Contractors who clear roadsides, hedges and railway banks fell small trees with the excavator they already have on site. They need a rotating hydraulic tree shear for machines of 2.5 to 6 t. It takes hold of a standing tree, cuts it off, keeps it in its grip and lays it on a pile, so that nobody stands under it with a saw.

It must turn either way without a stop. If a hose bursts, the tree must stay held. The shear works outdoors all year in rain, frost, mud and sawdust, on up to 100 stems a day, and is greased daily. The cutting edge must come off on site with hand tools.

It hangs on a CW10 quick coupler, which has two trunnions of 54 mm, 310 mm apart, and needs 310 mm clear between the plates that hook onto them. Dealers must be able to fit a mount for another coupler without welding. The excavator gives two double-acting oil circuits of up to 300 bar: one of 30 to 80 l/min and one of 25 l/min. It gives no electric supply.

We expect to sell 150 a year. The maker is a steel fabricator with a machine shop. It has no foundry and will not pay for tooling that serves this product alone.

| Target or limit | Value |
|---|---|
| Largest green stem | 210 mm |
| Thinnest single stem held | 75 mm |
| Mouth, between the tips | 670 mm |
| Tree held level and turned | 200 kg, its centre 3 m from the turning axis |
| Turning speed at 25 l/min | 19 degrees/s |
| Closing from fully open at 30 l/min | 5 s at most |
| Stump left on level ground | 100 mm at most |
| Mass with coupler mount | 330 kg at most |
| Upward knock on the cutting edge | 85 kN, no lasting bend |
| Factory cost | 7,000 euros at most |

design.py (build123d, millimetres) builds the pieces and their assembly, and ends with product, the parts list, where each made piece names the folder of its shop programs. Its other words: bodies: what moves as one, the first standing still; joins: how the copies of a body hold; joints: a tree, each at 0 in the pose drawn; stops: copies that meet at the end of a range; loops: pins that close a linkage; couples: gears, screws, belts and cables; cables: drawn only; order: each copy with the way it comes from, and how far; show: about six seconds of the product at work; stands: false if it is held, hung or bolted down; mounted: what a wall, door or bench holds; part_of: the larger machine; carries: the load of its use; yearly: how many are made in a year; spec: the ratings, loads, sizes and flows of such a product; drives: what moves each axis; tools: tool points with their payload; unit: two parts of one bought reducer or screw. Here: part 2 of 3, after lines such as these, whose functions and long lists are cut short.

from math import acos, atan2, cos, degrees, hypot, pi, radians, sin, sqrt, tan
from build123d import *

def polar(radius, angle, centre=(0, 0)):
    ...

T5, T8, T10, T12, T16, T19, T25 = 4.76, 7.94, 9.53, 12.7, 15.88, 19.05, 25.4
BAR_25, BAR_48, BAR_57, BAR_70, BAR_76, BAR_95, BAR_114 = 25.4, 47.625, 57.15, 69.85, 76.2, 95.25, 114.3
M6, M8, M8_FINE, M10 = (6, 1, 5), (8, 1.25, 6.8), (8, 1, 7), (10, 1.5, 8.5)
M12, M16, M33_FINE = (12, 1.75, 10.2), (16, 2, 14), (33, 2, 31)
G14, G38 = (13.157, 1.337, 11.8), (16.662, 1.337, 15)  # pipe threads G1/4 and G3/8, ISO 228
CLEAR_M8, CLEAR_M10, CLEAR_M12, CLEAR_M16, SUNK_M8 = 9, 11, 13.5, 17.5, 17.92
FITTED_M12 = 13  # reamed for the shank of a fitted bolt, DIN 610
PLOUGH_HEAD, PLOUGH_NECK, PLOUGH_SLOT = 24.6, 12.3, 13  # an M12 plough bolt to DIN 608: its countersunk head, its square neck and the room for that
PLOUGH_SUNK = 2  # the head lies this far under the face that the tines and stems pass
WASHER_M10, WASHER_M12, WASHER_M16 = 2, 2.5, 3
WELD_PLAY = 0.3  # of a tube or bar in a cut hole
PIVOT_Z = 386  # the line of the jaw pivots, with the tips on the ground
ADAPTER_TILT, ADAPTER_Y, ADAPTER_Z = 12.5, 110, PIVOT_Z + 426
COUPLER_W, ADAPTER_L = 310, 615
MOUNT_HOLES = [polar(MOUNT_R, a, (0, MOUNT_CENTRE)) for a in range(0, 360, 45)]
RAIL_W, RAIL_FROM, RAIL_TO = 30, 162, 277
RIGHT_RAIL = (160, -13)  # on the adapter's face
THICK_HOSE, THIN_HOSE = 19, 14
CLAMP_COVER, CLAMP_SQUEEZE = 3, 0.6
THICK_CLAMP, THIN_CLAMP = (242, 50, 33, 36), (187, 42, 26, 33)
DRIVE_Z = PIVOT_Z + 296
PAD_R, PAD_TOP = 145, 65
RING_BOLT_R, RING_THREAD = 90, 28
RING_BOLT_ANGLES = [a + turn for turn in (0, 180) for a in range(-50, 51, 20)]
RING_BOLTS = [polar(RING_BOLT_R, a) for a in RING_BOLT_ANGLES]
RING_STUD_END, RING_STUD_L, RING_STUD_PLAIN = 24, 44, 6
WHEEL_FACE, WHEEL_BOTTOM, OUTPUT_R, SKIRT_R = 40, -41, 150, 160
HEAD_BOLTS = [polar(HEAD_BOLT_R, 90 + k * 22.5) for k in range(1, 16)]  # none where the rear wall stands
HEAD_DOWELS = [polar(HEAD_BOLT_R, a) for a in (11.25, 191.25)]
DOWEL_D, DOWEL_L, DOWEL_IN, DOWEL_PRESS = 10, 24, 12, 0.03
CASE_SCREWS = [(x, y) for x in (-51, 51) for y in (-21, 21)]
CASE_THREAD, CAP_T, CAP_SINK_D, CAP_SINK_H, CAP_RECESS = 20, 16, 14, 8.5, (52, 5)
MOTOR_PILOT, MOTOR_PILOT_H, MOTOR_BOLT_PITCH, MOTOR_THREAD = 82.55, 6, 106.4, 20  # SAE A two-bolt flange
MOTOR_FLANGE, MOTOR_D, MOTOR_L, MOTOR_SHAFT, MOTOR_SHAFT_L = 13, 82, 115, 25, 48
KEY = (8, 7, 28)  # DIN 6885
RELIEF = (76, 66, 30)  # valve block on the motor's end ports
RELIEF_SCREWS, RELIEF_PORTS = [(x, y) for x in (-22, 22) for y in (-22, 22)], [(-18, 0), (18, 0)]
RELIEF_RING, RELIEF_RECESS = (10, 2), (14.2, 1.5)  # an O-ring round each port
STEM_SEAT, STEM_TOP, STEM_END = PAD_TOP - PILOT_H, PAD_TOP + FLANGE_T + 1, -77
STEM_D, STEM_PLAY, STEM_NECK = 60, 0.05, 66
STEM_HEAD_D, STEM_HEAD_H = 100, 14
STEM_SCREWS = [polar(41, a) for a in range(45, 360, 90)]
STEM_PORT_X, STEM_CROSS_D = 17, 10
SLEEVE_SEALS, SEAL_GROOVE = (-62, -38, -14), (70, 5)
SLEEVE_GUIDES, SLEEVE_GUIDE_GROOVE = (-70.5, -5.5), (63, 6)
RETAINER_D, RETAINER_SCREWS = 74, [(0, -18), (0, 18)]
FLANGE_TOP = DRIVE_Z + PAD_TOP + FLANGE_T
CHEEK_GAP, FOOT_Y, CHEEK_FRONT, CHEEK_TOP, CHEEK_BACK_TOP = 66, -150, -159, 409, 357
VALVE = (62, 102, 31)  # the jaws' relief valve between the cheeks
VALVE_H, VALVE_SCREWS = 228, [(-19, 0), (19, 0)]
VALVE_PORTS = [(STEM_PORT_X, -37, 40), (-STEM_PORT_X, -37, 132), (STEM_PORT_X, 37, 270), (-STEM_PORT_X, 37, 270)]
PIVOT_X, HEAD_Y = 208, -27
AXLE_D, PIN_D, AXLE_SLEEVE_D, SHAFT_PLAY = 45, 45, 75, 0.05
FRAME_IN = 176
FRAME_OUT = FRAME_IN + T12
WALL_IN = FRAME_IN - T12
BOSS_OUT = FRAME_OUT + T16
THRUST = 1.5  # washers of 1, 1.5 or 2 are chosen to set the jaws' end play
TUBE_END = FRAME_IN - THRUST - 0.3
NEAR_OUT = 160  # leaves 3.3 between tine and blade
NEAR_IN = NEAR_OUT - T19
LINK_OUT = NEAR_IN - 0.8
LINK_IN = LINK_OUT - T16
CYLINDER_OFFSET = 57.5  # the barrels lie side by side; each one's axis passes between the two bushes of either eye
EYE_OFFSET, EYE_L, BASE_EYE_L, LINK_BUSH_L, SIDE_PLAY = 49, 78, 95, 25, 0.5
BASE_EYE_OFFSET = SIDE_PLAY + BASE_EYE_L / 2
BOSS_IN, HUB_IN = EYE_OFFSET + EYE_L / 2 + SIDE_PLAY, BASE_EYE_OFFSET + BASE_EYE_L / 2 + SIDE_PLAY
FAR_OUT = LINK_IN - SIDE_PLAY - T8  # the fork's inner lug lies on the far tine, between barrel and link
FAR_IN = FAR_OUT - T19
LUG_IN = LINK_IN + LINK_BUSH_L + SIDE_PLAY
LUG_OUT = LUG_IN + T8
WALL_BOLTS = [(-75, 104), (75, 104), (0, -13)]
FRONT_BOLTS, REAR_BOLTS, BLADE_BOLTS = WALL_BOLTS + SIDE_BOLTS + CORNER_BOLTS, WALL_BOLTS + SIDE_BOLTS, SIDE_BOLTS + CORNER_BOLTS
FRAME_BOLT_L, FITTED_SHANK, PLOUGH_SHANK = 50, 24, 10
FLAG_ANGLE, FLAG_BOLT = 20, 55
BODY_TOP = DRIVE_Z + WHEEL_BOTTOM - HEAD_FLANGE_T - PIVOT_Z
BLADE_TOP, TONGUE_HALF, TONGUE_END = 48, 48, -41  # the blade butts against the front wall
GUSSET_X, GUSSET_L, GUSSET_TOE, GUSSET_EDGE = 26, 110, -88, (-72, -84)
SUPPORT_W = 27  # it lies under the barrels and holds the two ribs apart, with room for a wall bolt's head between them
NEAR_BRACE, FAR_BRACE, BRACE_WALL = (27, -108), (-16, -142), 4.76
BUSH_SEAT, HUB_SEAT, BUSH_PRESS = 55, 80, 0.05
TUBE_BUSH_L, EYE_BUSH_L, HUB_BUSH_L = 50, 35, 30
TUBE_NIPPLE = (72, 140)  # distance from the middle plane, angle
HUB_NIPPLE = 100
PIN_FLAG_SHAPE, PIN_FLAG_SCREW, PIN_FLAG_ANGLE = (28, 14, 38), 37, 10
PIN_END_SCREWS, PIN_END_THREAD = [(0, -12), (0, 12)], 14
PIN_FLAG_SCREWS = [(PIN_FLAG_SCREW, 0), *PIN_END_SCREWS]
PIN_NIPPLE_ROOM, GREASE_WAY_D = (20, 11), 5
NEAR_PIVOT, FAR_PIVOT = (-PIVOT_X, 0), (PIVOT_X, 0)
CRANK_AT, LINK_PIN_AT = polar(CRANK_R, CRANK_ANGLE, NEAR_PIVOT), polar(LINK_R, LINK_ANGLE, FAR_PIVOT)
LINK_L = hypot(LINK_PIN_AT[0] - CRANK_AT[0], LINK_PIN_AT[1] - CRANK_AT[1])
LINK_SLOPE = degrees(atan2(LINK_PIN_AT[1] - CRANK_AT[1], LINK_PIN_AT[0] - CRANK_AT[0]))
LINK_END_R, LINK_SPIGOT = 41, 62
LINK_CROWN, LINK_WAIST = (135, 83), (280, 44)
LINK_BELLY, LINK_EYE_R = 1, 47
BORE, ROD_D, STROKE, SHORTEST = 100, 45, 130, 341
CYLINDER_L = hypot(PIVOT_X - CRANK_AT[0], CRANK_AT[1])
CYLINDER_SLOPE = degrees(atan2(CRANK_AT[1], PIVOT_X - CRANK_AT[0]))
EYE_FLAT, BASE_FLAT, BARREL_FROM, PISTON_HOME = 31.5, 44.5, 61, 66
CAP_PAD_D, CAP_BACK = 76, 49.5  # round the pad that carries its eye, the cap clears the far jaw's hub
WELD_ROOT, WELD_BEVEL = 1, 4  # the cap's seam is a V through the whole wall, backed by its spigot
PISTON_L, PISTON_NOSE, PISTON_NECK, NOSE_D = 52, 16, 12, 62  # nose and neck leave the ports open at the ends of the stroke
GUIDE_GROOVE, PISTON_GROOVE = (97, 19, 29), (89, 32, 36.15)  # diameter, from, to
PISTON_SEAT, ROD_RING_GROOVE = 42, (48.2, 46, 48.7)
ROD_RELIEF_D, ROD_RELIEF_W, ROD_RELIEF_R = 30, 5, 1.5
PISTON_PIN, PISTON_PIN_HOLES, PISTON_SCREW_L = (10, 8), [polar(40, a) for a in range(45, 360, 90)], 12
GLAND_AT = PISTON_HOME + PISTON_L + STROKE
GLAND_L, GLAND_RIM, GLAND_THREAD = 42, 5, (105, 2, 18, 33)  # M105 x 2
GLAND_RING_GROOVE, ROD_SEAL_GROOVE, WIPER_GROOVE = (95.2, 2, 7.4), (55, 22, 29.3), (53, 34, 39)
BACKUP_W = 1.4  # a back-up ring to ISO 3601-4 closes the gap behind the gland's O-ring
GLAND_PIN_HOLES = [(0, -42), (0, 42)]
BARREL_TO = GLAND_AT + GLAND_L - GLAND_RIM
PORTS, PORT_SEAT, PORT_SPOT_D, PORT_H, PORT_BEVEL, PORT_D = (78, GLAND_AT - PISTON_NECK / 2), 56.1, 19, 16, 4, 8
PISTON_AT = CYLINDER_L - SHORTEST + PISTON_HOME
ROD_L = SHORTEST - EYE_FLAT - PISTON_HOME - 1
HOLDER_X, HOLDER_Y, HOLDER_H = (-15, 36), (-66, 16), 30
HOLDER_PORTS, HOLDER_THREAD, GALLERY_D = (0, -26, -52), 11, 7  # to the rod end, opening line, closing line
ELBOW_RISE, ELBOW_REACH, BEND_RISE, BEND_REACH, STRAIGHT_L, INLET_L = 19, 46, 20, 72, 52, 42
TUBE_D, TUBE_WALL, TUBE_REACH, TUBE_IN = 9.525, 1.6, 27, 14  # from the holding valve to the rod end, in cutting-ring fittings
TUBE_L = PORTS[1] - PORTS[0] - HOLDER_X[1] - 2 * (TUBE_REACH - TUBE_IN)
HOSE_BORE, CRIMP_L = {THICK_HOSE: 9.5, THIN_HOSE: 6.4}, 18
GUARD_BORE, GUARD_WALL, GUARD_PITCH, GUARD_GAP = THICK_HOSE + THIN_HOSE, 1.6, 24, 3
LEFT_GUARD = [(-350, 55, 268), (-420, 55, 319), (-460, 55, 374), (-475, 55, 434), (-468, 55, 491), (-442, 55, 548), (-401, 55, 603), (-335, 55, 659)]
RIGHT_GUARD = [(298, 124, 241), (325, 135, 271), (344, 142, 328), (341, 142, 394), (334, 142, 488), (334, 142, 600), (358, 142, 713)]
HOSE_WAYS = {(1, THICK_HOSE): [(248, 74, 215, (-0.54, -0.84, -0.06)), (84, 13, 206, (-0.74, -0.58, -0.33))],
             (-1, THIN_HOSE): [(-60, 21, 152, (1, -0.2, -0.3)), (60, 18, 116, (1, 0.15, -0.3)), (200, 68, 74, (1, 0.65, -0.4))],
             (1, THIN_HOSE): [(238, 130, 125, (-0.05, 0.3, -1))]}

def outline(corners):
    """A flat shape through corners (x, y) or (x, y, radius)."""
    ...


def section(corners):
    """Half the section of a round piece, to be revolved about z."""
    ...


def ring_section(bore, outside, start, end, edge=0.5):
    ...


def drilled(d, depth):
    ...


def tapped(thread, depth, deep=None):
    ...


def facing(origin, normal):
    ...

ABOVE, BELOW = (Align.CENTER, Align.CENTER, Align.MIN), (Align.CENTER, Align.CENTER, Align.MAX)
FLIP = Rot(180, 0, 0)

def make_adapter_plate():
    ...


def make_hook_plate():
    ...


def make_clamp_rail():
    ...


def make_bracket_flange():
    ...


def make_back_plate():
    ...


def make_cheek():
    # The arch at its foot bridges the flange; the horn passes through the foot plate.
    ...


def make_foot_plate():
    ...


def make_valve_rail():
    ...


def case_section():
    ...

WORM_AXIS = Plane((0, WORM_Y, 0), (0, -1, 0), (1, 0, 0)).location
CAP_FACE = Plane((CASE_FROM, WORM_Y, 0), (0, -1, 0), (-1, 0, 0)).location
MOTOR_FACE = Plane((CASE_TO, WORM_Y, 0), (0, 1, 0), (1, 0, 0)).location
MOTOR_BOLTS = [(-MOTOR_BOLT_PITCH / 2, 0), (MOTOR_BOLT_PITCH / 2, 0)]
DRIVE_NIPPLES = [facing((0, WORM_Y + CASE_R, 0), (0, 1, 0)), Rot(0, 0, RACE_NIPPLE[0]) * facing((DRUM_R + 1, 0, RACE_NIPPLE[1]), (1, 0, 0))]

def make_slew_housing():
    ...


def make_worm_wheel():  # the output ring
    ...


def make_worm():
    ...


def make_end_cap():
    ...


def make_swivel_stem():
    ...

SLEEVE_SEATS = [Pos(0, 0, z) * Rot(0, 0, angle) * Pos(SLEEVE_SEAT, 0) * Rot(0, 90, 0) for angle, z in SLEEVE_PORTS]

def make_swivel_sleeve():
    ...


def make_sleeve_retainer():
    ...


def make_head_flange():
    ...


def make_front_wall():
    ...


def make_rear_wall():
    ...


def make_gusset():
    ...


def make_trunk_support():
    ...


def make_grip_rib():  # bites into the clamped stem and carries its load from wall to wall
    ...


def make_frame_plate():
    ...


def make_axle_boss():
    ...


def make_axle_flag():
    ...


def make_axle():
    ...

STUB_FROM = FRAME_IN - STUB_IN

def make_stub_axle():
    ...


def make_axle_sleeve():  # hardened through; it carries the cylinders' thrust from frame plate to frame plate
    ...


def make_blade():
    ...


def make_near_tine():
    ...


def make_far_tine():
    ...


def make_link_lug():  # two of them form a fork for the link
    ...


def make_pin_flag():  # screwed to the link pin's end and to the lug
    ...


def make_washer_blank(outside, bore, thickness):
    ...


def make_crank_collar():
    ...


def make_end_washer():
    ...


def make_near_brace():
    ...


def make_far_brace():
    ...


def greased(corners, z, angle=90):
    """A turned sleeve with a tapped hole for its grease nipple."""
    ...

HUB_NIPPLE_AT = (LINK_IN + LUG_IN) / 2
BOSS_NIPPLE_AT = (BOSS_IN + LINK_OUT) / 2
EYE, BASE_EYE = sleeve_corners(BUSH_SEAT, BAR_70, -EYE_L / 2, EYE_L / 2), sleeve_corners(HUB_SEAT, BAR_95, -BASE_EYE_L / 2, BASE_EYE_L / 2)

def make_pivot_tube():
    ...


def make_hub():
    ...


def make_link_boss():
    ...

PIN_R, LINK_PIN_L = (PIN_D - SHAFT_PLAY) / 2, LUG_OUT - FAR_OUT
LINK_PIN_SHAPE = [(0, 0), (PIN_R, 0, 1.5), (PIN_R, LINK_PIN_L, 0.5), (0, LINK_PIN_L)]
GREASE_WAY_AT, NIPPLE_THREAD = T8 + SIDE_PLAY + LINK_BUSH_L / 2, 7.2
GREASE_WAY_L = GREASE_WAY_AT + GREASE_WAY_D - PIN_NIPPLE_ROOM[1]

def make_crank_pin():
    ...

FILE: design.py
def make_link_pin():  # its nipple lies sunk in the inner end, and the grease leaves on the side without load
    with BuildPart() as pin:
        revolve(section(LINK_PIN_SHAPE), Axis.Z)
        Cylinder(PIN_NIPPLE_ROOM[0] / 2, PIN_NIPPLE_ROOM[1], align=ABOVE, mode=Mode.SUBTRACT)
        with Locations(Pos(0, 0, PIN_NIPPLE_ROOM[1]) * FLIP):
            add(tapped(M8_FINE, NIPPLE_THREAD, GREASE_WAY_L), mode=Mode.SUBTRACT)
        with Locations(Pos(0, 0, GREASE_WAY_AT) * Rot(0, 90, 0)):
            Cylinder(GREASE_WAY_D / 2, PIN_D, align=ABOVE, mode=Mode.SUBTRACT)
        with Locations(*[(x, y, LINK_PIN_L) for x, y in PIN_END_SCREWS]):
            add(tapped(M8, PIN_END_THREAD), mode=Mode.SUBTRACT)
    return pin.part


def make_link():
    far = (LINK_L, 0)
    with BuildPart() as link:
        with BuildSketch():
            with BuildLine():
                ThreePointArc(polar(LINK_END_R, 285), (-LINK_END_R, 0), polar(LINK_END_R, 120))
                crown = ThreePointArc(polar(LINK_END_R, 120), LINK_CROWN, LINK_WAIST)
                # The waist clears the far jaw's hub
                TangentArc(LINK_WAIST, polar(LINK_EYE_R, 135, far), tangent=crown % 1)
                ThreePointArc(polar(LINK_EYE_R, 135, far), polar(LINK_EYE_R, 0, far), polar(LINK_EYE_R, 250, far))
                ThreePointArc(polar(LINK_EYE_R, 250, far), (LINK_L / 2, LINK_BELLY), polar(LINK_END_R, 285))
            make_face()
        extrude(amount=T16)
        Hole((LINK_SPIGOT + WELD_PLAY) / 2)
        with Locations(far):
            Hole(BUSH_SEAT / 2)
    return link.part


# ================================================================ cylinders
def flattened_eye(corners, flat):
    with BuildPart() as eye:
        add(greased(corners, 0))
        split(bisect_by=Plane((flat, 0, 0), z_dir=(-1, 0, 0)))
    return eye.part


def make_eye():
    return flattened_eye(EYE, EYE_FLAT)


def make_base_eye():
    return flattened_eye(BASE_EYE, BASE_FLAT)


THREAD_FROM = GLAND_AT + GLAND_THREAD[2] - 2
BARREL = [(BORE / 2, BARREL_FROM, 0.5), (BORE / 2 + 0.5 + WELD_ROOT, BARREL_FROM), (BAR_114 / 2, BARREL_FROM + WELD_BEVEL), (BAR_114 / 2, BARREL_TO, 0.5), (GLAND_THREAD[0] / 2, BARREL_TO),
          (GLAND_THREAD[0] / 2, THREAD_FROM), (GLAND_THREAD[0] / 2 + 0.2, THREAD_FROM), (GLAND_THREAD[0] / 2 + 0.2, THREAD_FROM - 4), (BORE / 2 + 1, THREAD_FROM - 4), (BORE / 2, THREAD_FROM - 7)]


def make_barrel():
    with BuildPart() as barrel:
        revolve(section(BARREL), Axis.Z)
        with Locations(*[Pos(PORT_SEAT, 0, z) * Rot(0, 90, 0) for z in PORTS]):
            Cylinder(PORT_SPOT_D / 2, PORT_H, align=ABOVE, mode=Mode.SUBTRACT)
            Cylinder(PORT_D / 2, PORT_SEAT, align=BELOW, mode=Mode.SUBTRACT)
    return barrel.part


BARREL_CAP = [(0, BASE_FLAT), (CAP_PAD_D / 2 - 3, BASE_FLAT), (CAP_PAD_D / 2, CAP_BACK), (BAR_114 / 2, CAP_BACK, 1), (BAR_114 / 2, BARREL_FROM - WELD_BEVEL),
              (BORE / 2 + 0.5 + WELD_ROOT, BARREL_FROM), (BORE / 2 - 0.1, BARREL_FROM), (BORE / 2 - 0.1, PISTON_HOME, 0.5), (0, PISTON_HOME)]


def make_barrel_cap():
    with BuildPart() as cap:
        revolve(section(BARREL_CAP), Axis.Z)
    return cap.part


PORT_BOSS = [(G14[0] / 2, 0), (BAR_25 / 2, 0, PORT_BEVEL), (BAR_25 / 2, PORT_H, 0.5), (G14[0] / 2, PORT_H)]


def make_port_boss():
    with BuildPart() as boss:
        revolve(section(PORT_BOSS), Axis.Z)
    return boss.part


def make_port_tube():
    return make_washer_blank(TUBE_D, TUBE_D - 2 * TUBE_WALL, TUBE_L)


def groove(d, start, end, land):
    """The four corners of a groove in a turned contour."""
    return [(land / 2, start), (d / 2, start), (d / 2, end), (land / 2, end)]


GLAND_SEAT, GLAND_BORE, GLAND_RELIEF = BORE - 0.1, ROD_D + 0.1, (GLAND_THREAD[0] - 3, GLAND_THREAD[3], GLAND_L - GLAND_RIM)
GLAND_OUTSIDE = [(GLAND_SEAT / 2, 0, 1), (GLAND_SEAT / 2, GLAND_THREAD[2]), (GLAND_THREAD[0] / 2, GLAND_THREAD[2], 1.5),
                 (GLAND_THREAD[0] / 2, GLAND_L - GLAND_RIM), (BAR_114 / 2, GLAND_L - GLAND_RIM, 0.5), (BAR_114 / 2, GLAND_L, 1)]
GLAND_INSIDE = [(GLAND_BORE / 2, GLAND_L, 0.5), (GLAND_BORE / 2, 0, 1)]
GLAND_PIN = (6, 5)


def make_gland():
    with BuildPart() as gland:
        revolve(section(GLAND_OUTSIDE + GLAND_INSIDE), Axis.Z)
        for size in (GLAND_RING_GROOVE, GLAND_RELIEF):
            revolve(section(groove(*size, 2 * BORE)), Axis.Z, mode=Mode.SUBTRACT)
        for size in (ROD_SEAL_GROOVE, WIPER_GROOVE):
            revolve(section(groove(*size, 0)), Axis.Z, mode=Mode.SUBTRACT)
        with Locations(*[(x, y, GLAND_L) for x, y in GLAND_PIN_HOLES]):  # for a pin spanner
            add(drilled(*GLAND_PIN), mode=Mode.SUBTRACT)
    return gland.part


PISTON_D, PISTON_BORE = BORE - 0.4, ROD_D + SHAFT_PLAY
PISTON_OUTSIDE = [(NOSE_D / 2, 0, 1), (NOSE_D / 2, PISTON_NOSE), (PISTON_D / 2, PISTON_NOSE, 1), (PISTON_D / 2, PISTON_L - PISTON_NECK, 1),
                  (NOSE_D / 2, PISTON_L - PISTON_NECK), (NOSE_D / 2, PISTON_L, 1)]
PISTON_INSIDE = [(PISTON_BORE / 2, PISTON_L, 0.5), (PISTON_BORE / 2, PISTON_SEAT), (M33_FINE[0] / 2, PISTON_SEAT), (M33_FINE[0] / 2, 0)]
PISTON_SCREW = Pos(M33_FINE[0] / 2 + PISTON_SCREW_L, 0, PISTON_NOSE / 2) * Rot(0, 90, 0)


def make_piston():
    with BuildPart() as piston:
        revolve(section(PISTON_OUTSIDE + PISTON_INSIDE), Axis.Z)
        for size in (GUIDE_GROOVE, PISTON_GROOVE):
            revolve(section(groove(*size, 2 * BORE)), Axis.Z, mode=Mode.SUBTRACT)
        revolve(section(groove(*ROD_RING_GROOVE, 0)), Axis.Z, mode=Mode.SUBTRACT)
        with Locations(*[Pos(x, y, PISTON_NOSE) * FLIP for x, y in PISTON_PIN_HOLES]):  # for a pin socket
            add(drilled(*PISTON_PIN), mode=Mode.SUBTRACT)
        with Locations(PISTON_SCREW):
            Cylinder(M6[0] / 2, NOSE_D / 2, mode=Mode.SUBTRACT)
    return piston.part


ROD_SHOULDER, ROD_BEVEL = PISTON_SEAT - 1, 7.5
ROD_THREAD = ROD_SHOULDER - ROD_RELIEF_W
ROD = [(0, 0), (M33_FINE[0] / 2, 0, 1.5), (M33_FINE[0] / 2, ROD_SHOULDER), (ROD_D / 2 - 1, ROD_SHOULDER), (ROD_D / 2, ROD_SHOULDER + 3), (ROD_D / 2, ROD_L, ROD_BEVEL), (0, ROD_L)]


def make_rod():
    with BuildPart() as rod:
        revolve(section(ROD), Axis.Z)
        with BuildSketch(Plane.XZ):  # the thread's relief runs into the shoulder with a radius
            with Locations((ROD_RELIEF_D / 2, ROD_THREAD)):
                RectangleRounded(ROD_D, ROD_RELIEF_W, ROD_RELIEF_R, align=(Align.MIN, Align.MIN))
        revolve(axis=Axis.Z, mode=Mode.SUBTRACT)
    return rod.part


# ================================================================ bought parts
# Metric fasteners: across flats, head height, socket head diameter, key, lock nut's height, washer's bore, diameter and thickness.
FASTENERS = {6: (10, 4, 10, 5, 0, 0, 0, 0), 8: (13, 5.3, 13, 6, 0, 0, 0, 0), 10: (16, 6.4, 16, 8, 0, 10.5, 20, WASHER_M10),
             12: (18, 7.5, 18, 10, 14.4, 13, 24, WASHER_M12), 16: (24, 10, 24, 14, 19.6, 17, 30, WASHER_M16)}


def hexagon(across, start, end):
    """A hexagon with its corners broken."""
    corner, edge = across / 2 / cos(pi / 6) + 0.1, across / 12
    with BuildPart() as body:
        with BuildSketch(Plane.XY.offset(start)):
            RegularPolygon(across / 2, 6, major_radius=False)
        extrude(amount=end - start)
        revolve(section([(0, start), (corner, start, edge), (corner, end, edge), (0, end)]), Axis.Z, mode=Mode.INTERSECT)
    return body.part


def socket(key, top, depth):
    with BuildPart() as recess:
        with BuildSketch(Plane.XY.offset(top)):
            RegularPolygon(key / 2, 6, major_radius=False)
        extrude(amount=-depth)
    return recess.part


def make_hex_bolt(d, length):
    with BuildPart() as bolt:
        revolve(section([(0, -length), (d / 2, -length, 0.6), (d / 2, 0), (0, 0)]), Axis.Z)
        add(hexagon(FASTENERS[d][0], 0, FASTENERS[d][1]))
    return bolt.part


def make_cap_screw(d, length):
    head, key = FASTENERS[d][2:4]
    with BuildPart() as screw:
        revolve(section([(0, -length), (d / 2, -length, 0.6), (d / 2, 0), (head / 2, 0), (head / 2, d, d / 10), (0, d)]), Axis.Z)
        add(socket(key, d, 0.55 * d), mode=Mode.SUBTRACT)
    return screw.part


def make_sunk_screw(length):
    with BuildPart() as screw:
        revolve(section([(0, -length), (M8[0] / 2, -length, 0.8), (M8[0] / 2, (M8[0] - SUNK_M8) / 2), (SUNK_M8 / 2, 0), (0, 0)]), Axis.Z)
        add(socket(5, 0, 3), mode=Mode.SUBTRACT)
    return screw.part


def make_set_screw(d, length):
    with BuildPart() as screw:
        revolve(section([(0, -length), (d / 2, -length, 0.6), (d / 2, 0), (0, 0)]), Axis.Z)
        add(socket(d / 2, 0, 0.6 * d), mode=Mode.SUBTRACT)
    return screw.part


def make_ring_stud():
    with BuildPart() as stud:
        revolve(section([(0, -RING_STUD_END), (M16[0] / 2, -RING_STUD_END, 1), (M16[0] / 2, RING_STUD_L, 1.2), (0, RING_STUD_L)]), Axis.Z)
        add(socket(8, RING_STUD_L, 5), mode=Mode.SUBTRACT)
    return stud.part


def make_wall_bolt():
    with BuildPart() as bolt:
        add(make_hex_bolt(12, FRAME_BOLT_L))
        revolve(section([(0, -FITTED_SHANK), (M12[0] / 2, -FITTED_SHANK), (FITTED_M12 / 2, 1 - FITTED_SHANK), (FITTED_M12 / 2, 0), (0, 0)]), Axis.Z)
    return bolt.part


def make_plough_bolt():
    with BuildPart() as bolt:
        revolve(section([(0, -FRAME_BOLT_L), (M12[0] / 2, -FRAME_BOLT_L, 0.6), (M12[0] / 2, (M12[0] - PLOUGH_HEAD) / 2), (PLOUGH_HEAD / 2, 0), (0, 0)]), Axis.Z)
        Box(PLOUGH_NECK, PLOUGH_NECK, PLOUGH_SHANK, align=BELOW)
    return bolt.part


def make_lock_nut(d):
    across, height = FASTENERS[d][0], FASTENERS[d][4]
    with BuildPart() as nut:
        add(hexagon(across, 0, 0.75 * height))
        revolve(section([(0, 0.75 * height), (0.47 * across, 0.75 * height), (0.47 * across, height, 0.07 * across), (0, height)]), Axis.Z)
        Hole(d / 2)
    return nut.part


def make_washer(d):
    bore, outside, thickness = FASTENERS[d][5:]
    return make_washer_blank(outside, bore, thickness)


def make_dowel():
    with BuildPart() as dowel:
        revolve(section([(0, 0), (DOWEL_D / 2, 0, 1), (DOWEL_D / 2, DOWEL_L, 1), (0, DOWEL_L)]), Axis.Z)
    return dowel.part


def make_bush(bore, outside, length):
    """As sold: the bore is as much over size as the outside, and closes to size when the bush is pressed in."""
    with BuildPart() as bush:
        revolve(ring_section(bore + BUSH_PRESS, outside + BUSH_PRESS, 0, length), Axis.Z)
    return bush.part


def make_o_ring(bore, cord):
    with BuildPart() as ring:
        Torus((bore + cord) / 2, cord / 2)
    return ring.part


def make_lip_seal(bore, outside, width):
    """A U-section ring whose lip presses on the shaft and whose back presses into its seat."""
    inner, outer, wall = bore / 2, outside / 2 + 0.15, (outside - bore) / 8
    with BuildPart() as seal:
        revolve(section([(inner + wall / 2, 0), (outer, 0, 0.4), (outer, width), (outer - wall, width), (outer - wall, width / 2), (inner + wall, width / 2),
                         (inner + wall, width), (inner + 0.2, width), (inner - 0.55, 0.8 * width)]), Axis.Z)
    return seal.part


def make_piston_seal():
    root, start, end = PISTON_GROOVE
    with BuildPart() as seal:
        revolve(ring_section(root - 0.8, BORE + 0.8, start + 0.2, end - 0.2, 1), Axis.Z)
    return seal.part


def make_guide_ring():
    root, start, end = GUIDE_GROOVE
    with BuildPart() as ring:
        revolve(ring_section(root, BORE - 0.06, start + 0.15, end - 0.15, 0.3), Axis.Z, 356)
    return ring.part


def make_swivel_ring():
    root, width = SEAL_GROOVE
    with BuildPart() as seal:
        revolve(ring_section(STEM_D - 0.9, root + 0.7, 0.25 - width / 2, width / 2 - 0.25, 1), Axis.Z)
    return seal.part


def make_swivel_guide():
    root, width = SLEEVE_GUIDE_GROOVE
    with BuildPart() as ring:
        revolve(ring_section(STEM_D, root, 0.2 - width / 2, width / 2 - 0.2, 0.3), Axis.Z, 356)
    return ring.part


def motor_shaft_section(play, end):
    """The shaft, with the collar that its thrust bearing holds."""
    shaft, collar = MOTOR_SHAFT / 2 - 0.01 + play, MOTOR_SHAFT * 0.7 + play
    return [(0, -50 - play), (collar, -50 - play), (collar, -5 + play), (shaft, -5 + play), (shaft, end, *[1] * (not play)), (0, end)]


def make_motor():
    with BuildPart() as motor:
        extrude(case_section(), -MOTOR_FLANGE)
        revolve(section([(0, -MOTOR_L), (MOTOR_D / 2, -MOTOR_L, 2), (MOTOR_D / 2, -82), (MOTOR_D / 2 - 1.5, -82), (MOTOR_D / 2 - 1.5, -68), (MOTOR_D / 2, -68), (MOTOR_D / 2, 0),
                         (MOTOR_PILOT / 2 - 0.03, 0), (MOTOR_PILOT / 2 - 0.03, MOTOR_PILOT_H, 0.5), (0, MOTOR_PILOT_H)]), Axis.Z)
        revolve(section(motor_shaft_section(0.05, MOTOR_PILOT_H)), Axis.Z, mode=Mode.SUBTRACT)
        with Locations(*MOTOR_BOLTS):
            Hole(CLEAR_M12 / 2)
        with Locations(*[Pos(x, y, -MOTOR_L) * FLIP for x, y in RELIEF_SCREWS]):
            Cylinder(M8[0] / 2, 14, align=BELOW, mode=Mode.SUBTRACT)
        with Locations(*[Pos(x, y, -MOTOR_L) * FLIP for x, y in RELIEF_PORTS]):
            Cylinder(PORT_D / 2, 14, align=BELOW, mode=Mode.SUBTRACT)
    return motor.part


KEY_AT, KEY_SEAT = 28, MOTOR_SHAFT / 2 - 4  # from the motor's flange, from its axis


def make_key():
    with BuildPart() as key:
        with BuildSketch(Plane.YZ.offset(KEY_SEAT)):
            with Locations((0, KEY_AT)):
                SlotOverall(KEY[2], KEY[0] - 0.02, rotation=90)
        extrude(amount=KEY[1])
    return key.part


def make_motor_shaft():
    with BuildPart() as shaft:
        revolve(section(motor_shaft_section(0, MOTOR_SHAFT_L)), Axis.Z)
        add(make_key(), mode=Mode.SUBTRACT)
    return shaft.part


def make_valve_block(size, screws, ports, thread, depth):
    with BuildPart() as block:
        Box(*size, align=ABOVE)
        chamfer(block.edges().filter_by(Axis.Z), 2)
        with Locations(*screws):
            Hole(CLEAR_M8 / 2)
        with Locations(*[(x, y, size[2]) for x, y, *_ in ports]):
            Cylinder(thread[0] / 2, depth, align=BELOW, mode=Mode.SUBTRACT)
    return block.part


def make_relief_valve():
    with BuildPart() as valve:
        add(make_valve_block(RELIEF, RELIEF_SCREWS, RELIEF_PORTS, G14, 12))
        with Locations(*[Pos(at) * FLIP for at in RELIEF_PORTS]):
            CounterBoreHole(PORT_D / 2, RELIEF_RECESS[0] / 2, RELIEF_RECESS[1])
    return valve.part


def make_jaw_relief_valve():
    with BuildPart() as valve:
        add(make_valve_block(VALVE, VALVE_SCREWS, VALVE_PORTS, G38, 14))
        for x, y, _ in VALVE_PORTS[2:]:  # each line's way from inlet to outlet
            with Locations((x, 0, VALVE[2] - 16)):
                Box(10, 2 * y + 10, 10, mode=Mode.SUBTRACT)
    return valve.part


HOLDER_SEATS = [Pos(HOLDER_X[1], y, HOLDER_H / 2) * Rot(0, 90, 0) for y in HOLDER_PORTS]
HOLDER_HOLES = [(place, G14, HOLDER_THREAD) for place in HOLDER_SEATS]


def make_check_valve():
    (start, end), (left, right), (rod_end, opening, closing) = HOLDER_X, HOLDER_Y, HOLDER_PORTS
    gallery = end - HOLDER_THREAD - GALLERY_D / 2
    with BuildPart() as valve:
        extrude(outline([(start, left, 3), (end, left, 3), (end, right, 3), (start, right, 12)]), HOLDER_H)
        Hole(G14[0] / 2 + 0.02)
        with Locations(*HOLDER_SEATS):
            Cylinder(G14[0] / 2, HOLDER_THREAD, align=BELOW, mode=Mode.SUBTRACT)
        with BuildSketch(Plane.XY.offset(HOLDER_H / 2)):
            Circle(G14[0] / 2 + 3)
            for (x0, y0), (x1, y1) in (((gallery + 1, opening), (gallery + 1, rod_end)), ((0, closing), (0, rod_end)), ((0, closing), (gallery + 1, closing))):
                with Locations(((x0 + x1) / 2, (y0 + y1) / 2)):
                    Rectangle(x1 - x0 + GALLERY_D, y1 - y0 + GALLERY_D)
        extrude(amount=GALLERY_D / 2, both=True, mode=Mode.SUBTRACT)
    return valve.part


BANJO_L = HOLDER_H + 10


def make_banjo_bolt():
    with BuildPart() as bolt:
        revolve(section([(GALLERY_D / 2, -BANJO_L), (G14[0] / 2, -BANJO_L, 0.6), (G14[0] / 2, 0), (0, 0), (0, -HOLDER_H / 3), (GALLERY_D / 2, -HOLDER_H / 3)]), Axis.Z)
        add(hexagon(19, 0, 7))
        with Locations((0, 0, -HOLDER_H / 2)):
            Cylinder(3, 2 * G14[0], rotation=(90, 0, 0), mode=Mode.SUBTRACT)
    return bolt.part


def make_fitting(thread, across, rise, angle, reach, hose):
    """A hose end: threaded stub, hexagon, bend, union nut and crimped ferrule."""
    arm = Pos(0, 0, rise) * Rot(0, angle, 0)
    neck, crimp, ferrule, bore = 0.36 * across, 0.56 * reach, 1.28 * hose, HOSE_BORE[hose] - 0.5
    with BuildPart() as fitting:
        revolve(section([(0, -0.68 * thread[0]), (thread[0] / 2, -0.68 * thread[0], 0.6), (thread[0] / 2, 0), (neck, 0), (neck, rise), (0, rise)]), Axis.Z)
        add(hexagon(across, 0, 7))
        with Locations(arm):
            if angle:
                Sphere(neck + 0.5)
            Cylinder(neck, reach - crimp, align=ABOVE)
            add(hexagon(across - 2 * (angle == 90), 9 if angle else 0, reach - crimp - 2))
        with Locations(arm * Pos(0, 0, reach - crimp)):
            Cylinder(ferrule / 2, crimp, align=ABOVE)
        with Locations(arm * Pos(0, 0, reach)):
            Cylinder(hose / 2, CRIMP_L, align=BELOW, mode=Mode.SUBTRACT)
        with Locations(arm):
            Cylinder(bore / 2, reach, align=ABOVE, mode=Mode.SUBTRACT)
            Sphere(bore / 2 + 0.5, mode=Mode.SUBTRACT)
        with Locations((0, 0, rise)):
            Cylinder(bore / 2, 3 * rise, align=BELOW, mode=Mode.SUBTRACT)
    return fitting.part


def make_tube_fitting(rise, angle):
    """A cutting-ring fitting: threaded stub, body and union nut."""
    arm, stub, bore = Pos(0, 0, rise) * Rot(0, angle, 0), 0.68 * G14[0], TUBE_D / 2 - TUBE_WALL
    with BuildPart() as fitting:
        revolve(section([(0, -stub), (G14[0] / 2, -stub, 0.6), (G14[0] / 2, 0), (0, 0)]), Axis.Z)
        add(hexagon(19, 0, 5))
        if angle:
            Box(15, 15, rise + 7.5, align=ABOVE)
        with Locations(arm):
            Cylinder(7, TUBE_REACH, align=ABOVE)
            add(hexagon(17, TUBE_REACH - TUBE_IN, TUBE_REACH))
        with Locations(arm * Pos(0, 0, TUBE_REACH)):
            CounterBoreHole(bore, TUBE_D / 2, TUBE_IN, TUBE_REACH)
        with Locations((0, 0, rise + bore)):
            Cylinder(bore, rise + bore + stub, align=BELOW, mode=Mode.SUBTRACT)
    return fitting.part


def make_quick_coupler(d, length, hose):
    with BuildPart() as coupler:
        revolve(section([(0, 0), (d / 2 - 2, 0, 0.5), (d / 2 - 2, 0.8 * length), (d / 2 - 3.5, 0.82 * length),
                         (d / 2 - 2, 0.86 * length), (d / 2 - 2, length, 1), (0, length)]), Axis.Z)
        add(hexagon(d, 0.42 * length, 0.65 * length))
        Hole(HOSE_BORE[hose] / 2)
        Cylinder(hose / 2, CRIMP_L, align=ABOVE, mode=Mode.SUBTRACT)
    return coupler.part


def make_hose(size, stations):
    """A length of hose through stations, each a point and its heading."""
    with BuildLine() as middle:
        for (start, leaving), (end, arriving) in zip(stations, stations[1:]):
            if (end - start).get_angle(leaving) + leaving.get_angle(arriving) < 0.01:
                Line(start, end)
            else:
                lead = 0.35 * (end - start).length
                Bezier(start, start + leaving * lead, end - arriving * lead, end)
    with BuildPart() as hose:
        with BuildSketch(Plane(stations[0][0], z_dir=stations[0][1])):
            Circle(size / 2)
            Circle(HOSE_BORE[size] / 2, mode=Mode.SUBTRACT)
        sweep(path=middle.wire())
    return hose.part


def make_grease_nipple():
    with BuildPart() as nipple:
        revolve(section([(0, -5.5), (M8_FINE[0] / 2, -5.5, 0.5), (M8_FINE[0] / 2, 0), (2.2, 0), (2.2, 5.5), (3.25, 7), (3.25, 8.5), (2, 10), (0, 10)]), Axis.Z)
        add(hexagon(9, 0, 3))
        Hole(1)
    return nipple.part

def make_nipple_cap():
    with BuildPart() as cap:
        revolve(section([(2.9, 3.2), (7, 3.2), (7, 5), (5.5, 5), (5.5, 12.5, 1.5), (0, 12.5), (0, 10.2), (3.2, 10.2), (3.2, 6.5), (2.9, 6)]), Axis.Z)
    return cap.part


def make_clamp_half(clamp, hose):
    _, length, pitch, height = clamp
    with BuildPart() as half:
        Box(RAIL_W, length, height / 2, align=ABOVE)
        fillet(half.edges().filter_by(Axis.Z), 5)
        with Locations((0, 0, height / 2)):
            Cylinder((hose - CLAMP_SQUEEZE) / 2, RAIL_W, rotation=(0, 90, 0), mode=Mode.SUBTRACT)
        with Locations((0, -pitch / 2), (0, pitch / 2)):
            Hole(3.3)
    return half.part


def make_clamp_cover(clamp):
    _, length, pitch, _ = clamp
    with BuildPart() as cover:
        with BuildSketch():
            RectangleRounded(RAIL_W, length, 5)
        extrude(amount=CLAMP_COVER)
        with Locations((0, -pitch / 2), (0, pitch / 2)):
            Hole(3.3)
    return cover.part


def guard_frame(path, share):
    """Centre, heading and the in-plane side of a hose bundle, a share of the way along it."""
    heading = path % share
    return path @ share, heading, Vector(0, 1, 0).cross(heading).normalized()


def make_spiral_guard(points):
    """A flat band wound round the bundle, built turn by turn from its four edges."""
    path, steps = Edge.make_spline([Vector(point) for point in points]), 12
    band, inner = GUARD_PITCH - GUARD_GAP, GUARD_BORE / 2
    turns = int((path.length - band) / GUARD_PITCH)

    def edge(turn, radius, ahead):
        spots = []
        for k in range(steps + 1):
            angle = 2 * pi * (turn + k / steps)
            centre, heading, side = guard_frame(path, ((turn + k / steps) * GUARD_PITCH + ahead) / path.length)
            spots.append(centre + (side * cos(angle) + heading.cross(side) * sin(angle)) * radius)
        return Edge.make_spline(spots, parameters=list(range(steps + 1)))

    corners = [(inner, 0), (inner + GUARD_WALL, 1), (inner + GUARD_WALL, band - 1), (inner, band)]
    edges = [[edge(turn, *corner) for corner in corners] for turn in range(turns)]
    faces = [Face.make_surface_from_curves(four[k - 1], four[k]) for four in edges for k in range(4)]
    for four, end in ((edges[0], 0), (edges[-1], 1)):
        faces.append(Face.make_surface_from_curves(Edge.make_line(four[0] @ end, four[1] @ end), Edge.make_line(four[3] @ end, four[2] @ end)))
    return Solid(Shell(faces)).fix()


# ================================================================ places
def layer(back, at=(0, 0), turn=0):
    """A plate of the head, seen from the blade's side; back is its rear face, from the head's middle plane."""
    return Pos(at[0], HEAD_Y + back, PIVOT_Z + at[1]) * Rot(90, 0, 0) * Rot(0, 0, turn)


def outward(side, distance, at, turn=0):
    """On the front (-1) or rear (1) of the head, with z pointing out and y up."""
    return layer(side * distance, at, turn) * Rot(0, 90 + 90 * side, 0)


def plate_on(side, inner, thickness, at=(0, 0), turn=0):
    return layer(inner + thickness if side > 0 else -inner, at, turn)


def radial(d, z=0, angle=90):
    """On the outside of a hub or eye."""
    return Pos(0, 0, z) * Rot(0, 0, angle) * Pos(d / 2, 0) * Rot(0, 90, 0)


SIDES = (-1, 1)
ADAPTER = Pos(0, ADAPTER_Y, ADAPTER_Z) * Rot(90 + ADAPTER_TILT, 0, 0)
DRIVE = Pos(0, 0, DRIVE_Z)
WORM, CAP = DRIVE * WORM_AXIS, DRIVE * CAP_FACE
MOTOR, RELIEF_SEAT = DRIVE * MOTOR_FACE * Rot(0, 180, 0), DRIVE * MOTOR_FACE * Pos(0, 0, MOTOR_L)
VALVE_SEAT = Plane((0, FOOT_Y + 2 * T10, FLANGE_TOP + VALVE_H), (-1, 0, 0), (0, 1, 0)).location
FLAGS = [(NEAR_PIVOT, FLAG_ANGLE), (FAR_PIVOT, 180 - FLAG_ANGLE)]
FLAG_SEATS = [*[outward(-1, BOSS_OUT, *flag) for flag in FLAGS], outward(1, BOSS_OUT, FAR_PIVOT, -FLAG_ANGLE)]
FRAME_BOLTS = [(side, at) for side, bolts in ((-1, FRONT_BOLTS), (1, REAR_BOLTS)) for at in bolts]
FITTED_BOLTS, PLOUGH_BOLTS = ([(side, at) for side, at in FRAME_BOLTS if (at in WALL_BOLTS) == fitted] for fitted in (True, False))
NEAR_BRACE_AT, FAR_BRACE_AT = (NEAR_BRACE[0] - PIVOT_X, NEAR_BRACE[1]), (FAR_BRACE[0] + PIVOT_X, FAR_BRACE[1])
PIN_ENDS = [outward(side, NEAR_OUT, CRANK_AT) for side in SIDES]
PIN_FLAGS = [outward(side, LUG_OUT, LINK_PIN_AT, PIN_FLAG_ANGLE + 90 + 90 * side) for side in SIDES]
LINK_PINS = [place * Pos(0, 0, -LINK_PIN_L) * Rot(0, 0, 180) for place in PIN_FLAGS]
HUBS = [outward(side, 0, FAR_PIVOT, HUB_NIPPLE - 180) for side in SIDES]
LINK_BOSSES = [outward(side, 0, CRANK_AT, -20) for side in SIDES]
CYLINDERS = [Pos(PIVOT_X, HEAD_Y + side * CYLINDER_OFFSET, PIVOT_Z) * Rot(0, CYLINDER_SLOPE - 90, 0) for side in SIDES]
BASE_EYES = [place * Plane((0, side * (BASE_EYE_OFFSET - CYLINDER_OFFSET), 0), (0, 0, 1), (0, -1, 0)).location for side, place in zip(SIDES, CYLINDERS)]
ROD_EYES = [place * Plane((0, side * (EYE_OFFSET - CYLINDER_OFFSET), CYLINDER_L), (0, 0, -1), (0, -1, 0)).location for side, place in zip(SIDES, CYLINDERS)]
PISTONS, GLANDS = ([place * Pos(0, 0, at) for place in CYLINDERS] for at in (PISTON_AT, GLAND_AT))
PORT_SEATS = [place * Plane((PORT_SEAT, 0, z), (0, 0, 1), (1, 0, 0)).location for place in CYLINDERS for z in PORTS]
HOLDERS, TUBE_ELBOWS = ([place * Pos(0, 0, PORT_H) * Rot(0, 0, 180 * k) for place in PORT_SEATS[k::2]] for k in (0, 1))
TUBE_UNIONS, INLETS = [place * HOLDER_SEATS[0] for place in HOLDERS], [place * seat for place in HOLDERS for seat in HOLDER_SEATS[1:]]
SLEEVE_ELBOWS = [DRIVE * seat for seat in SLEEVE_SEATS]
MOTOR_ELBOWS = [RELIEF_SEAT * Pos(x, y, RELIEF[2]) * Rot(0, 0, 90) for x, y in RELIEF_PORTS]
VALVE_BENDS = [VALVE_SEAT * Pos(x, y, VALVE[2]) * Rot(0, 0, way) for x, y, way in VALVE_PORTS]
STEM_FITTINGS = [DRIVE * Pos(x, 0, STEM_TOP) * Rot(0, 0, 30) for x in (-STEM_PORT_X, STEM_PORT_X)]
RAILS = [ADAPTER * Pos(-(COUPLER_W + RAIL_W) / 2 - T25, 0, -T10), ADAPTER * Pos(*RIGHT_RAIL)]
THICK_CLAMPS, THIN_CLAMPS = [rail * Pos(0, THICK_CLAMP[0], T10) for rail in RAILS], [RAILS[0] * Pos(0, THIN_CLAMP[0], T10)]
CLAMP_SCREWS = [place * Pos(0, side * clamp[2] / 2, clamp[3] + CLAMP_COVER) for places, clamp in ((THICK_CLAMPS, THICK_CLAMP), (THIN_CLAMPS, THIN_CLAMP))
                for place in places for side in SIDES]
THICK_HALVES, THIN_HALVES = ([Pos(), Pos(0, 0, clamp[3]) * FLIP] for clamp in (THICK_CLAMP, THIN_CLAMP))
NIPPLES = [layer(0, NEAR_PIVOT) * radial(BAR_76, *TUBE_NIPPLE), *[place * radial(BAR_95, HUB_NIPPLE_AT) for place in HUBS], *[place * radial(BAR_70, BOSS_NIPPLE_AT) for place in LINK_BOSSES],
           *[place * radial(BAR_95) for place in BASE_EYES], *[place * radial(BAR_70) for place in ROD_EYES],
           *[place * Pos(0, 0, PIN_NIPPLE_ROOM[1]) * FLIP for place in LINK_PINS], *[DRIVE * place for place in DRIVE_NIPPLES]]


def in_guard(side, hose, share):
    """A hose's place and heading in the left or right guard; the thick one lies on the inside of the loop."""
    path = Edge.make_spline([Vector(point) for point in (LEFT_GUARD if side < 0 else RIGHT_GUARD)])
    centre, heading, across = guard_frame(path, share)
    return centre + Vector(0, 0, ADAPTER_Z) + across * side * (-THIN_HOSE / 2 if hose == THICK_HOSE else THICK_HOSE / 2), heading, across * side


def coupler_place(side, hose):
    point, heading, across = in_guard(side, hose, 1)
    return facing(point + heading * 60 + across * (-7 if hose == THICK_HOSE else 7), heading)


def station(place, along=0):
    """A point on a place's z axis, and the heading against that axis."""
    return (place * Pos(0, 0, along)).position, place.position - (place * Pos(0, 0, 1)).position


def mouth(place, angle, rise, reach):
    return place * Pos(0, 0, rise) * Rot(0, angle, 0) * Pos(0, 0, reach)


def passing(x, y, z, heading, level):
    return Vector(x, y, level + z), Vector(heading).normalized()


def eased(stations):
    """Puts a station between each two, so that the hose goes from one to the next in two circular arcs."""
    result = stations[:1]
    for (start, leaving), (end, arriving) in zip(stations, stations[1:]):
        chord = end - start
        along = chord.dot(leaving + arriving)
        lead = chord.length ** 2 / (along + sqrt(along ** 2 + ((leaving - arriving).length * chord.length) ** 2))
        first, second = start + leaving * lead, end - arriving * lead
        result += [((first + second) / 2, (second - first).normalized()), (end, arriving)]
    return result


def supply_stations(side, size):
    """From its quick coupler through the guard and its clamp to the relief valve of the jaws or of the motor."""
    right, thick, coupler = side > 0, size == THICK_HOSE, coupler_place(side, size)
    places, (*_, height) = (THICK_CLAMPS, THICK_CLAMP) if thick else (THIN_CLAMPS, THIN_CLAMP)
    clamps = [place * Pos(0, 0, height / 2) * Rot(0, 90 * side, 0) for place in places[right:right + 1]]
    end = mouth(VALVE_BENDS[right], 45, BEND_RISE, BEND_REACH) if thick else mouth(MOTOR_ELBOWS[right], 90, ELBOW_RISE, ELBOW_REACH)
    guarded = [(point, -heading) for point, heading, _ in (in_guard(side, size, share / 8) for share in range(8, -1, -1))]
    free = [*[station(clamp, way * RAIL_W / 2) for clamp in clamps for way in SIDES], *[passing(*at, ADAPTER_Z) for at in HOSE_WAYS.get((side, size), ())]]
    free.sort(key=lambda one: -side * one[0].X)
    return [station(coupler, CRIMP_L), station(coupler), *guarded[:-1], *eased([guarded[-1], *free, station(end)]), station(end, -CRIMP_L)]


if __name__ == "__main__":
    hook_plate, clamp_rail, cheek, gusset, frame_plate = make_hook_plate(), make_clamp_rail(), make_cheek(), make_gusset(), make_frame_plate()
    axle_boss, axle_flag, stub_axle, near_tine, far_tine = make_axle_boss(), make_axle_flag(), make_stub_axle(), make_near_tine(), make_far_tine()
    crank_collar, end_washer, near_brace, grip_rib = make_crank_collar(), make_end_washer(), make_near_brace(), make_grip_rib()
    hub, link, link_boss, link_lug, link_pin, pin_flag = make_hub(), make_link(), make_link_boss(), make_link_lug(), make_link_pin(), make_pin_flag()
    eye, base_eye, port_boss, port_tube = make_eye(), make_base_eye(), make_port_boss(), make_port_tube()
    barrel, barrel_cap, gland, piston, rod = make_barrel(), make_barrel_cap(), make_gland(), make_piston(), make_rod()
    dowel, nipple, nipple_cap, piston_seal, guide_ring = make_dowel(), make_grease_nipple(), make_nipple_cap(), make_piston_seal(), make_guide_ring()
    washer_10, washer_12, washer_16, nut_12, nut_16, set_screw = *map(make_washer, (10, 12, 16)), *map(make_lock_nut, (12, 16)), make_set_screw(6, PISTON_SCREW_L)
    mount_bolt, flag_bolt, pin_bolt, clamp_screw = make_hex_bolt(12, 55), make_hex_bolt(10, 25), make_hex_bolt(16, 30), make_hex_bolt(6, 45)
    ring_stud, head_bolt, motor_bolt, wall_bolt, plough_bolt = make_ring_stud(), make_cap_screw(12, 35), make_cap_screw(12, 30), make_wall_bolt(), make_plough_bolt()
    screw_16, screw_25, screw_30, screw_40, sunk_screw = *(make_cap_screw(8, length) for length in (16, 25, 30, 40)), make_sunk_screw(16)
    tube_bush, hub_bush = make_bush(AXLE_D, BUSH_SEAT, TUBE_BUSH_L), make_bush(AXLE_SLEEVE_D, HUB_SEAT, HUB_BUSH_L)
    eye_bush, link_bush = make_bush(PIN_D, BUSH_SEAT, EYE_BUSH_L), make_bush(PIN_D, BUSH_SEAT, LINK_BUSH_L)
    thrust_washer, hub_washer = make_washer_blank(76, AXLE_D + 0.3, THRUST), make_washer_blank(95, AXLE_SLEEVE_D + 0.3, THRUST)
    swivel_ring, swivel_guide = make_swivel_ring(), make_swivel_guide()
    gland_ring, rod_ring, port_ring = make_o_ring(95, 3), make_o_ring(44.5, 2), make_o_ring(*RELIEF_RING)
    backup_ring = make_washer_blank(BORE, GLAND_RING_GROOVE[0], BACKUP_W)
    rod_seal, wiper = make_lip_seal(ROD_D, ROD_SEAL_GROOVE[0], 7), make_lip_seal(ROD_D, WIPER_GROOVE[0], 4.6)
    check_valve, banjo_bolt, tube_union, tube_elbow = make_check_valve(), make_banjo_bolt(), make_tube_fitting(0, 0), make_tube_fitting(HOLDER_H / 2, 90)
    elbow, inlet = make_fitting(G14, 19, ELBOW_RISE, 90, ELBOW_REACH, THIN_HOSE), make_fitting(G14, 19, 9, 0, INLET_L - 9, THIN_HOSE)
    bend = make_fitting(G38, 22, BEND_RISE, 45, BEND_REACH, THICK_HOSE)
    straight = make_fitting(G38, 22, 9, 0, STRAIGHT_L - 9, THICK_HOSE)
    thick_half, thin_half = make_clamp_half(THICK_CLAMP, THICK_HOSE), make_clamp_half(THIN_CLAMP, THIN_HOSE)
    thick_cover, thin_cover = make_clamp_cover(THICK_CLAMP), make_clamp_cover(THIN_CLAMP)
    thick_coupler, thin_coupler = make_quick_coupler(27, 90, THICK_HOSE), make_quick_coupler(22, 76, THIN_HOSE)

    assembly = Compound(children=[
        ADAPTER * Pos(0, 0, -T12) * make_adapter_plate(),  # Adapter plate-1
        *[ADAPTER * Pos(x, 0) * Rot(0, 90, 0) * hook_plate for x in (-COUPLER_W / 2 - T25, COUPLER_W / 2)],  # Hook plate
        *[rail * clamp_rail for rail in RAILS],  # Clamp rail
        DRIVE * Pos(0, 0, PAD_TOP) * make_bracket_flange(),  # Bracket flange-1
        ADAPTER * make_back_plate(),  # Back plate-1
        *[Pos(x, 0, FLANGE_TOP) * Plane.YZ.location * cheek for x in (-CHEEK_GAP / 2 - T10, CHEEK_GAP / 2)],  # Cheek
        Pos(0, FOOT_Y + T10, FLANGE_TOP) * Rot(90, 0, 0) * make_foot_plate(),  # Foot plate-1
        VALVE_SEAT * Pos(0, 0, -T10) * make_valve_rail(),  # Valve rail-1
        *[ADAPTER * Pos(x, y, -T12) * FLIP * mount_bolt for x, y in MOUNT_HOLES],  # Mount bolt
        *[ADAPTER * Pos(x, y, T19) * washer_12 for x, y in MOUNT_HOLES],  # Mount washer
        *[ADAPTER * Pos(x, y, T19 + WASHER_M12) * nut_12 for x, y in MOUNT_HOLES],  # Mount nut
        DRIVE * make_slew_housing(),  # Slew housing-1
        DRIVE * make_worm_wheel(),  # Worm wheel-1
        WORM * make_worm(),  # Worm-1
        CAP * make_end_cap(),  # End cap-1
        *[CAP * Pos(x, y, CAP_T - CAP_SINK_H) * screw_25 for x, y in CASE_SCREWS],  # Cap screw
        *[DRIVE * Pos(x, y, PAD_TOP) * ring_stud for x, y in RING_BOLTS],  # Ring stud
        *[Pos(x, y, FLANGE_TOP) * washer_16 for x, y in RING_BOLTS],  # Ring washer
        *[Pos(0, 0, FLANGE_TOP + WASHER_M16) * Rot(0, 0, angle) * Pos(RING_BOLT_R, 0) * nut_16 for angle in RING_BOLT_ANGLES],  # Ring nut
        MOTOR * make_motor(),  # Motor-1
        MOTOR * make_motor_shaft(),  # Motor shaft-1
        MOTOR * make_key(),  # Key-1
        *[MOTOR * Pos(x, y, -MOTOR_FLANGE) * FLIP * motor_bolt for x, y in MOTOR_BOLTS],  # Motor bolt
        RELIEF_SEAT * make_relief_valve(),  # Relief valve-1
        *[RELIEF_SEAT * Pos(x, y, RELIEF_RECESS[1] / 2) * port_ring for x, y in RELIEF_PORTS],  # Port ring
        *[RELIEF_SEAT * Pos(x, y, RELIEF[2]) * screw_40 for x, y in RELIEF_SCREWS],  # Relief screw
        DRIVE * make_swivel_stem(),  # Swivel stem-1
        *[DRIVE * Pos(x, y, STEM_SEAT - STEM_HEAD_H) * FLIP * screw_30 for x, y in STEM_SCREWS],  # Stem screw
        DRIVE * make_swivel_sleeve(),  # Swivel sleeve-1
        *[DRIVE * Pos(0, 0, z) * swivel_ring for z in SLEEVE_SEALS],  # Swivel ring
        *[DRIVE * Pos(0, 0, z) * swivel_guide for z in SLEEVE_GUIDES],  # Swivel guide
        DRIVE * Pos(0, 0, STEM_END - T5) * make_sleeve_retainer(),  # Sleeve retainer-1
        *[DRIVE * Pos(x, y, STEM_END - T5) * FLIP * screw_16 for x, y in RETAINER_SCREWS],  # Retainer screw
        VALVE_SEAT * make_jaw_relief_valve(),  # Jaw relief valve-1
        *[VALVE_SEAT * Pos(x, y, VALVE[2]) * screw_40 for x, y in VALVE_SCREWS],  # Valve screw
        Pos(0, 0, PIVOT_Z + BODY_TOP) * make_head_flange(),  # Head flange-1
        *[Pos(x, y, PIVOT_Z + BODY_TOP) * FLIP * head_bolt for x, y in HEAD_BOLTS],  # Head bolt
        *[DRIVE * Pos(x, y, WHEEL_BOTTOM + DOWEL_IN - DOWEL_L) * dowel for x, y in HEAD_DOWELS],  # Dowel
        plate_on(-1, WALL_IN, T12) * make_front_wall(),  # Front wall-1
        plate_on(1, WALL_IN, T12) * make_rear_wall(),  # Rear wall-1
        *[Pos(x, 0, PIVOT_Z + BODY_TOP) * Plane.YZ.location * gusset for x in (-GUSSET_X - T10, GUSSET_X)],  # Gusset
        Pos(0, HEAD_Y, PIVOT_Z + TONGUE_END) * make_trunk_support(),  # Trunk support-1
        *[Pos(x, HEAD_Y, PIVOT_Z + TONGUE_END) * Plane.YZ.location * grip_rib for x in (-SUPPORT_W / 2 - T16, SUPPORT_W / 2)],  # Grip rib
        *[plate_on(side, FRAME_IN, T12) * frame_plate for side in SIDES],  # Frame plate
        *[plate_on(side, FRAME_OUT, T16, *flag) * axle_boss for side in SIDES for flag in FLAGS],  # Axle boss
        plate_on(-1, WALL_IN, T12) * make_blade(),  # Blade-1
        *[outward(side, WALL_IN, at) * FLIP * wall_bolt for side, at in FITTED_BOLTS],  # Wall bolt
        *[outward(side, WALL_IN + PLOUGH_SUNK, at) * FLIP * plough_bolt for side, at in PLOUGH_BOLTS],  # Plough bolt
        *[outward(side, FRAME_OUT, at) * washer_12 for side, at in FRAME_BOLTS],  # Frame washer
        *[outward(side, FRAME_OUT + WASHER_M12, at) * nut_12 for side, at in FRAME_BOLTS],  # Frame nut
        layer(BOSS_OUT, NEAR_PIVOT) * make_axle(),  # Axle-1
        *[outward(side, STUB_FROM, FAR_PIVOT) * stub_axle for side in SIDES],  # Stub axle
        *[place * axle_flag for place in FLAG_SEATS],  # Axle flag
        *[place * Pos(FLAG_BOLT, 0, T10) * washer_10 for place in FLAG_SEATS],  # Flag washer
        *[place * Pos(FLAG_BOLT, 0, T10 + WASHER_M10) * flag_bolt for place in FLAG_SEATS],  # Flag bolt
        layer(0, FAR_PIVOT) * make_axle_sleeve(),  # Axle sleeve-1
        *[outward(side, FRAME_IN - THRUST, NEAR_PIVOT) * thrust_washer for side in SIDES],  # Thrust washer
        *[outward(side, FRAME_IN - THRUST, FAR_PIVOT) * hub_washer for side in SIDES],  # Hub washer
        *[layer(back, NEAR_PIVOT) * near_tine for back in (-NEAR_IN, T19 / 2, NEAR_OUT)],  # Near tine
        layer(0, NEAR_PIVOT) * make_pivot_tube(),  # Pivot tube-1
        *[outward(side, T19 / 2, NEAR_BRACE_AT) * near_brace for side in SIDES],  # Near brace
        *[place * crank_collar for place in PIN_ENDS],  # Crank collar
        *[outward(side, TUBE_END - TUBE_BUSH_L, NEAR_PIVOT) * tube_bush for side in SIDES],  # Tube bush
        layer(0, CRANK_AT) * make_crank_pin(),  # Crank pin-1
        *[place * end_washer for place in PIN_ENDS],  # End washer
        *[place * Pos(0, 0, T5) * pin_bolt for place in PIN_ENDS],  # Pin bolt
        *[plate_on(side, FAR_IN, T19, FAR_PIVOT) * far_tine for side in SIDES],  # Far tine
        *[plate_on(side, inner, T8, FAR_PIVOT) * link_lug for inner in (LUG_IN, FAR_OUT) for side in SIDES],  # Link lug
        *[place * hub for place in HUBS],  # Hub
        layer(FAR_IN, FAR_BRACE_AT) * make_far_brace(),  # Far brace-1
        *[place * Pos(0, 0, z) * hub_bush for place in HUBS for z in (HUB_IN, TUBE_END - HUB_BUSH_L)],  # Hub bush
        *[place * link_pin for place in LINK_PINS],  # Link pin
        *[place * pin_flag for place in PIN_FLAGS],  # Pin flag
        *[place * Pos(x, y, T5) * sunk_screw for place in PIN_FLAGS for x, y in PIN_FLAG_SCREWS],  # Pin screw
        *[plate_on(side, LINK_IN, T16, CRANK_AT, LINK_SLOPE) * link for side in SIDES],  # Link
        *[place * link_boss for place in LINK_BOSSES],  # Link boss
        *[place * Pos(0, 0, z) * link_bush for place in LINK_BOSSES for z in (BOSS_IN, LINK_OUT - LINK_BUSH_L)],  # Boss bush
        *[outward(side, LINK_IN, LINK_PIN_AT) * link_bush for side in SIDES],  # Link bush
        *[place * barrel for place in CYLINDERS],  # Barrel
        *[place * barrel_cap for place in CYLINDERS],  # Barrel cap
        *[place * port_boss for place in PORT_SEATS],  # Port boss
        *[place * base_eye for place in BASE_EYES],  # Base eye
        *[place * eye for place in ROD_EYES],  # Eye
        *[place * Pos(0, 0, z) * hub_bush for place in BASE_EYES for z in (-BASE_EYE_L / 2, BASE_EYE_L / 2 - HUB_BUSH_L)],  # Base bush
        *[place * Pos(0, 0, z) * eye_bush for place in ROD_EYES for z in (-EYE_L / 2, EYE_L / 2 - EYE_BUSH_L)],  # Rod bush
        *[place * gland for place in GLANDS],  # Gland
        *[place * Pos(0, 0, (sum(GLAND_RING_GROOVE[1:]) - BACKUP_W) / 2) * gland_ring for place in GLANDS],  # Gland ring
        *[place * Pos(0, 0, GLAND_RING_GROOVE[2] - BACKUP_W) * backup_ring for place in GLANDS],  # Backup ring
        *[place * Pos(0, 0, ROD_SEAL_GROOVE[2]) * FLIP * rod_seal for place in GLANDS],  # Rod seal
        *[place * Pos(0, 0, WIPER_GROOVE[1]) * wiper for place in GLANDS],  # Wiper
        *[place * Pos(0, 0, PISTON_SEAT - ROD_SHOULDER) * rod for place in PISTONS],  # Rod
        *[place * piston for place in PISTONS],  # Piston
        *[place * piston_seal for place in PISTONS],  # Piston seal
        *[place * guide_ring for place in PISTONS],  # Guide ring
        *[place * Pos(0, 0, sum(ROD_RING_GROOVE[1:]) / 2) * rod_ring for place in PISTONS],  # Rod ring
        *[place * PISTON_SCREW * set_screw for place in PISTONS],  # Piston screw
        *[place * nipple for place in NIPPLES],  # Grease nipple
        *[place * radial(BAR_70) * nipple_cap for place in ROD_EYES],  # Nipple cap
        *[place * check_valve for place in HOLDERS],  # Check valve
        *[place * Pos(0, 0, HOLDER_H) * banjo_bolt for place in HOLDERS],  # Banjo bolt
        *[place * tube_union for place in TUBE_UNIONS],  # Tube union
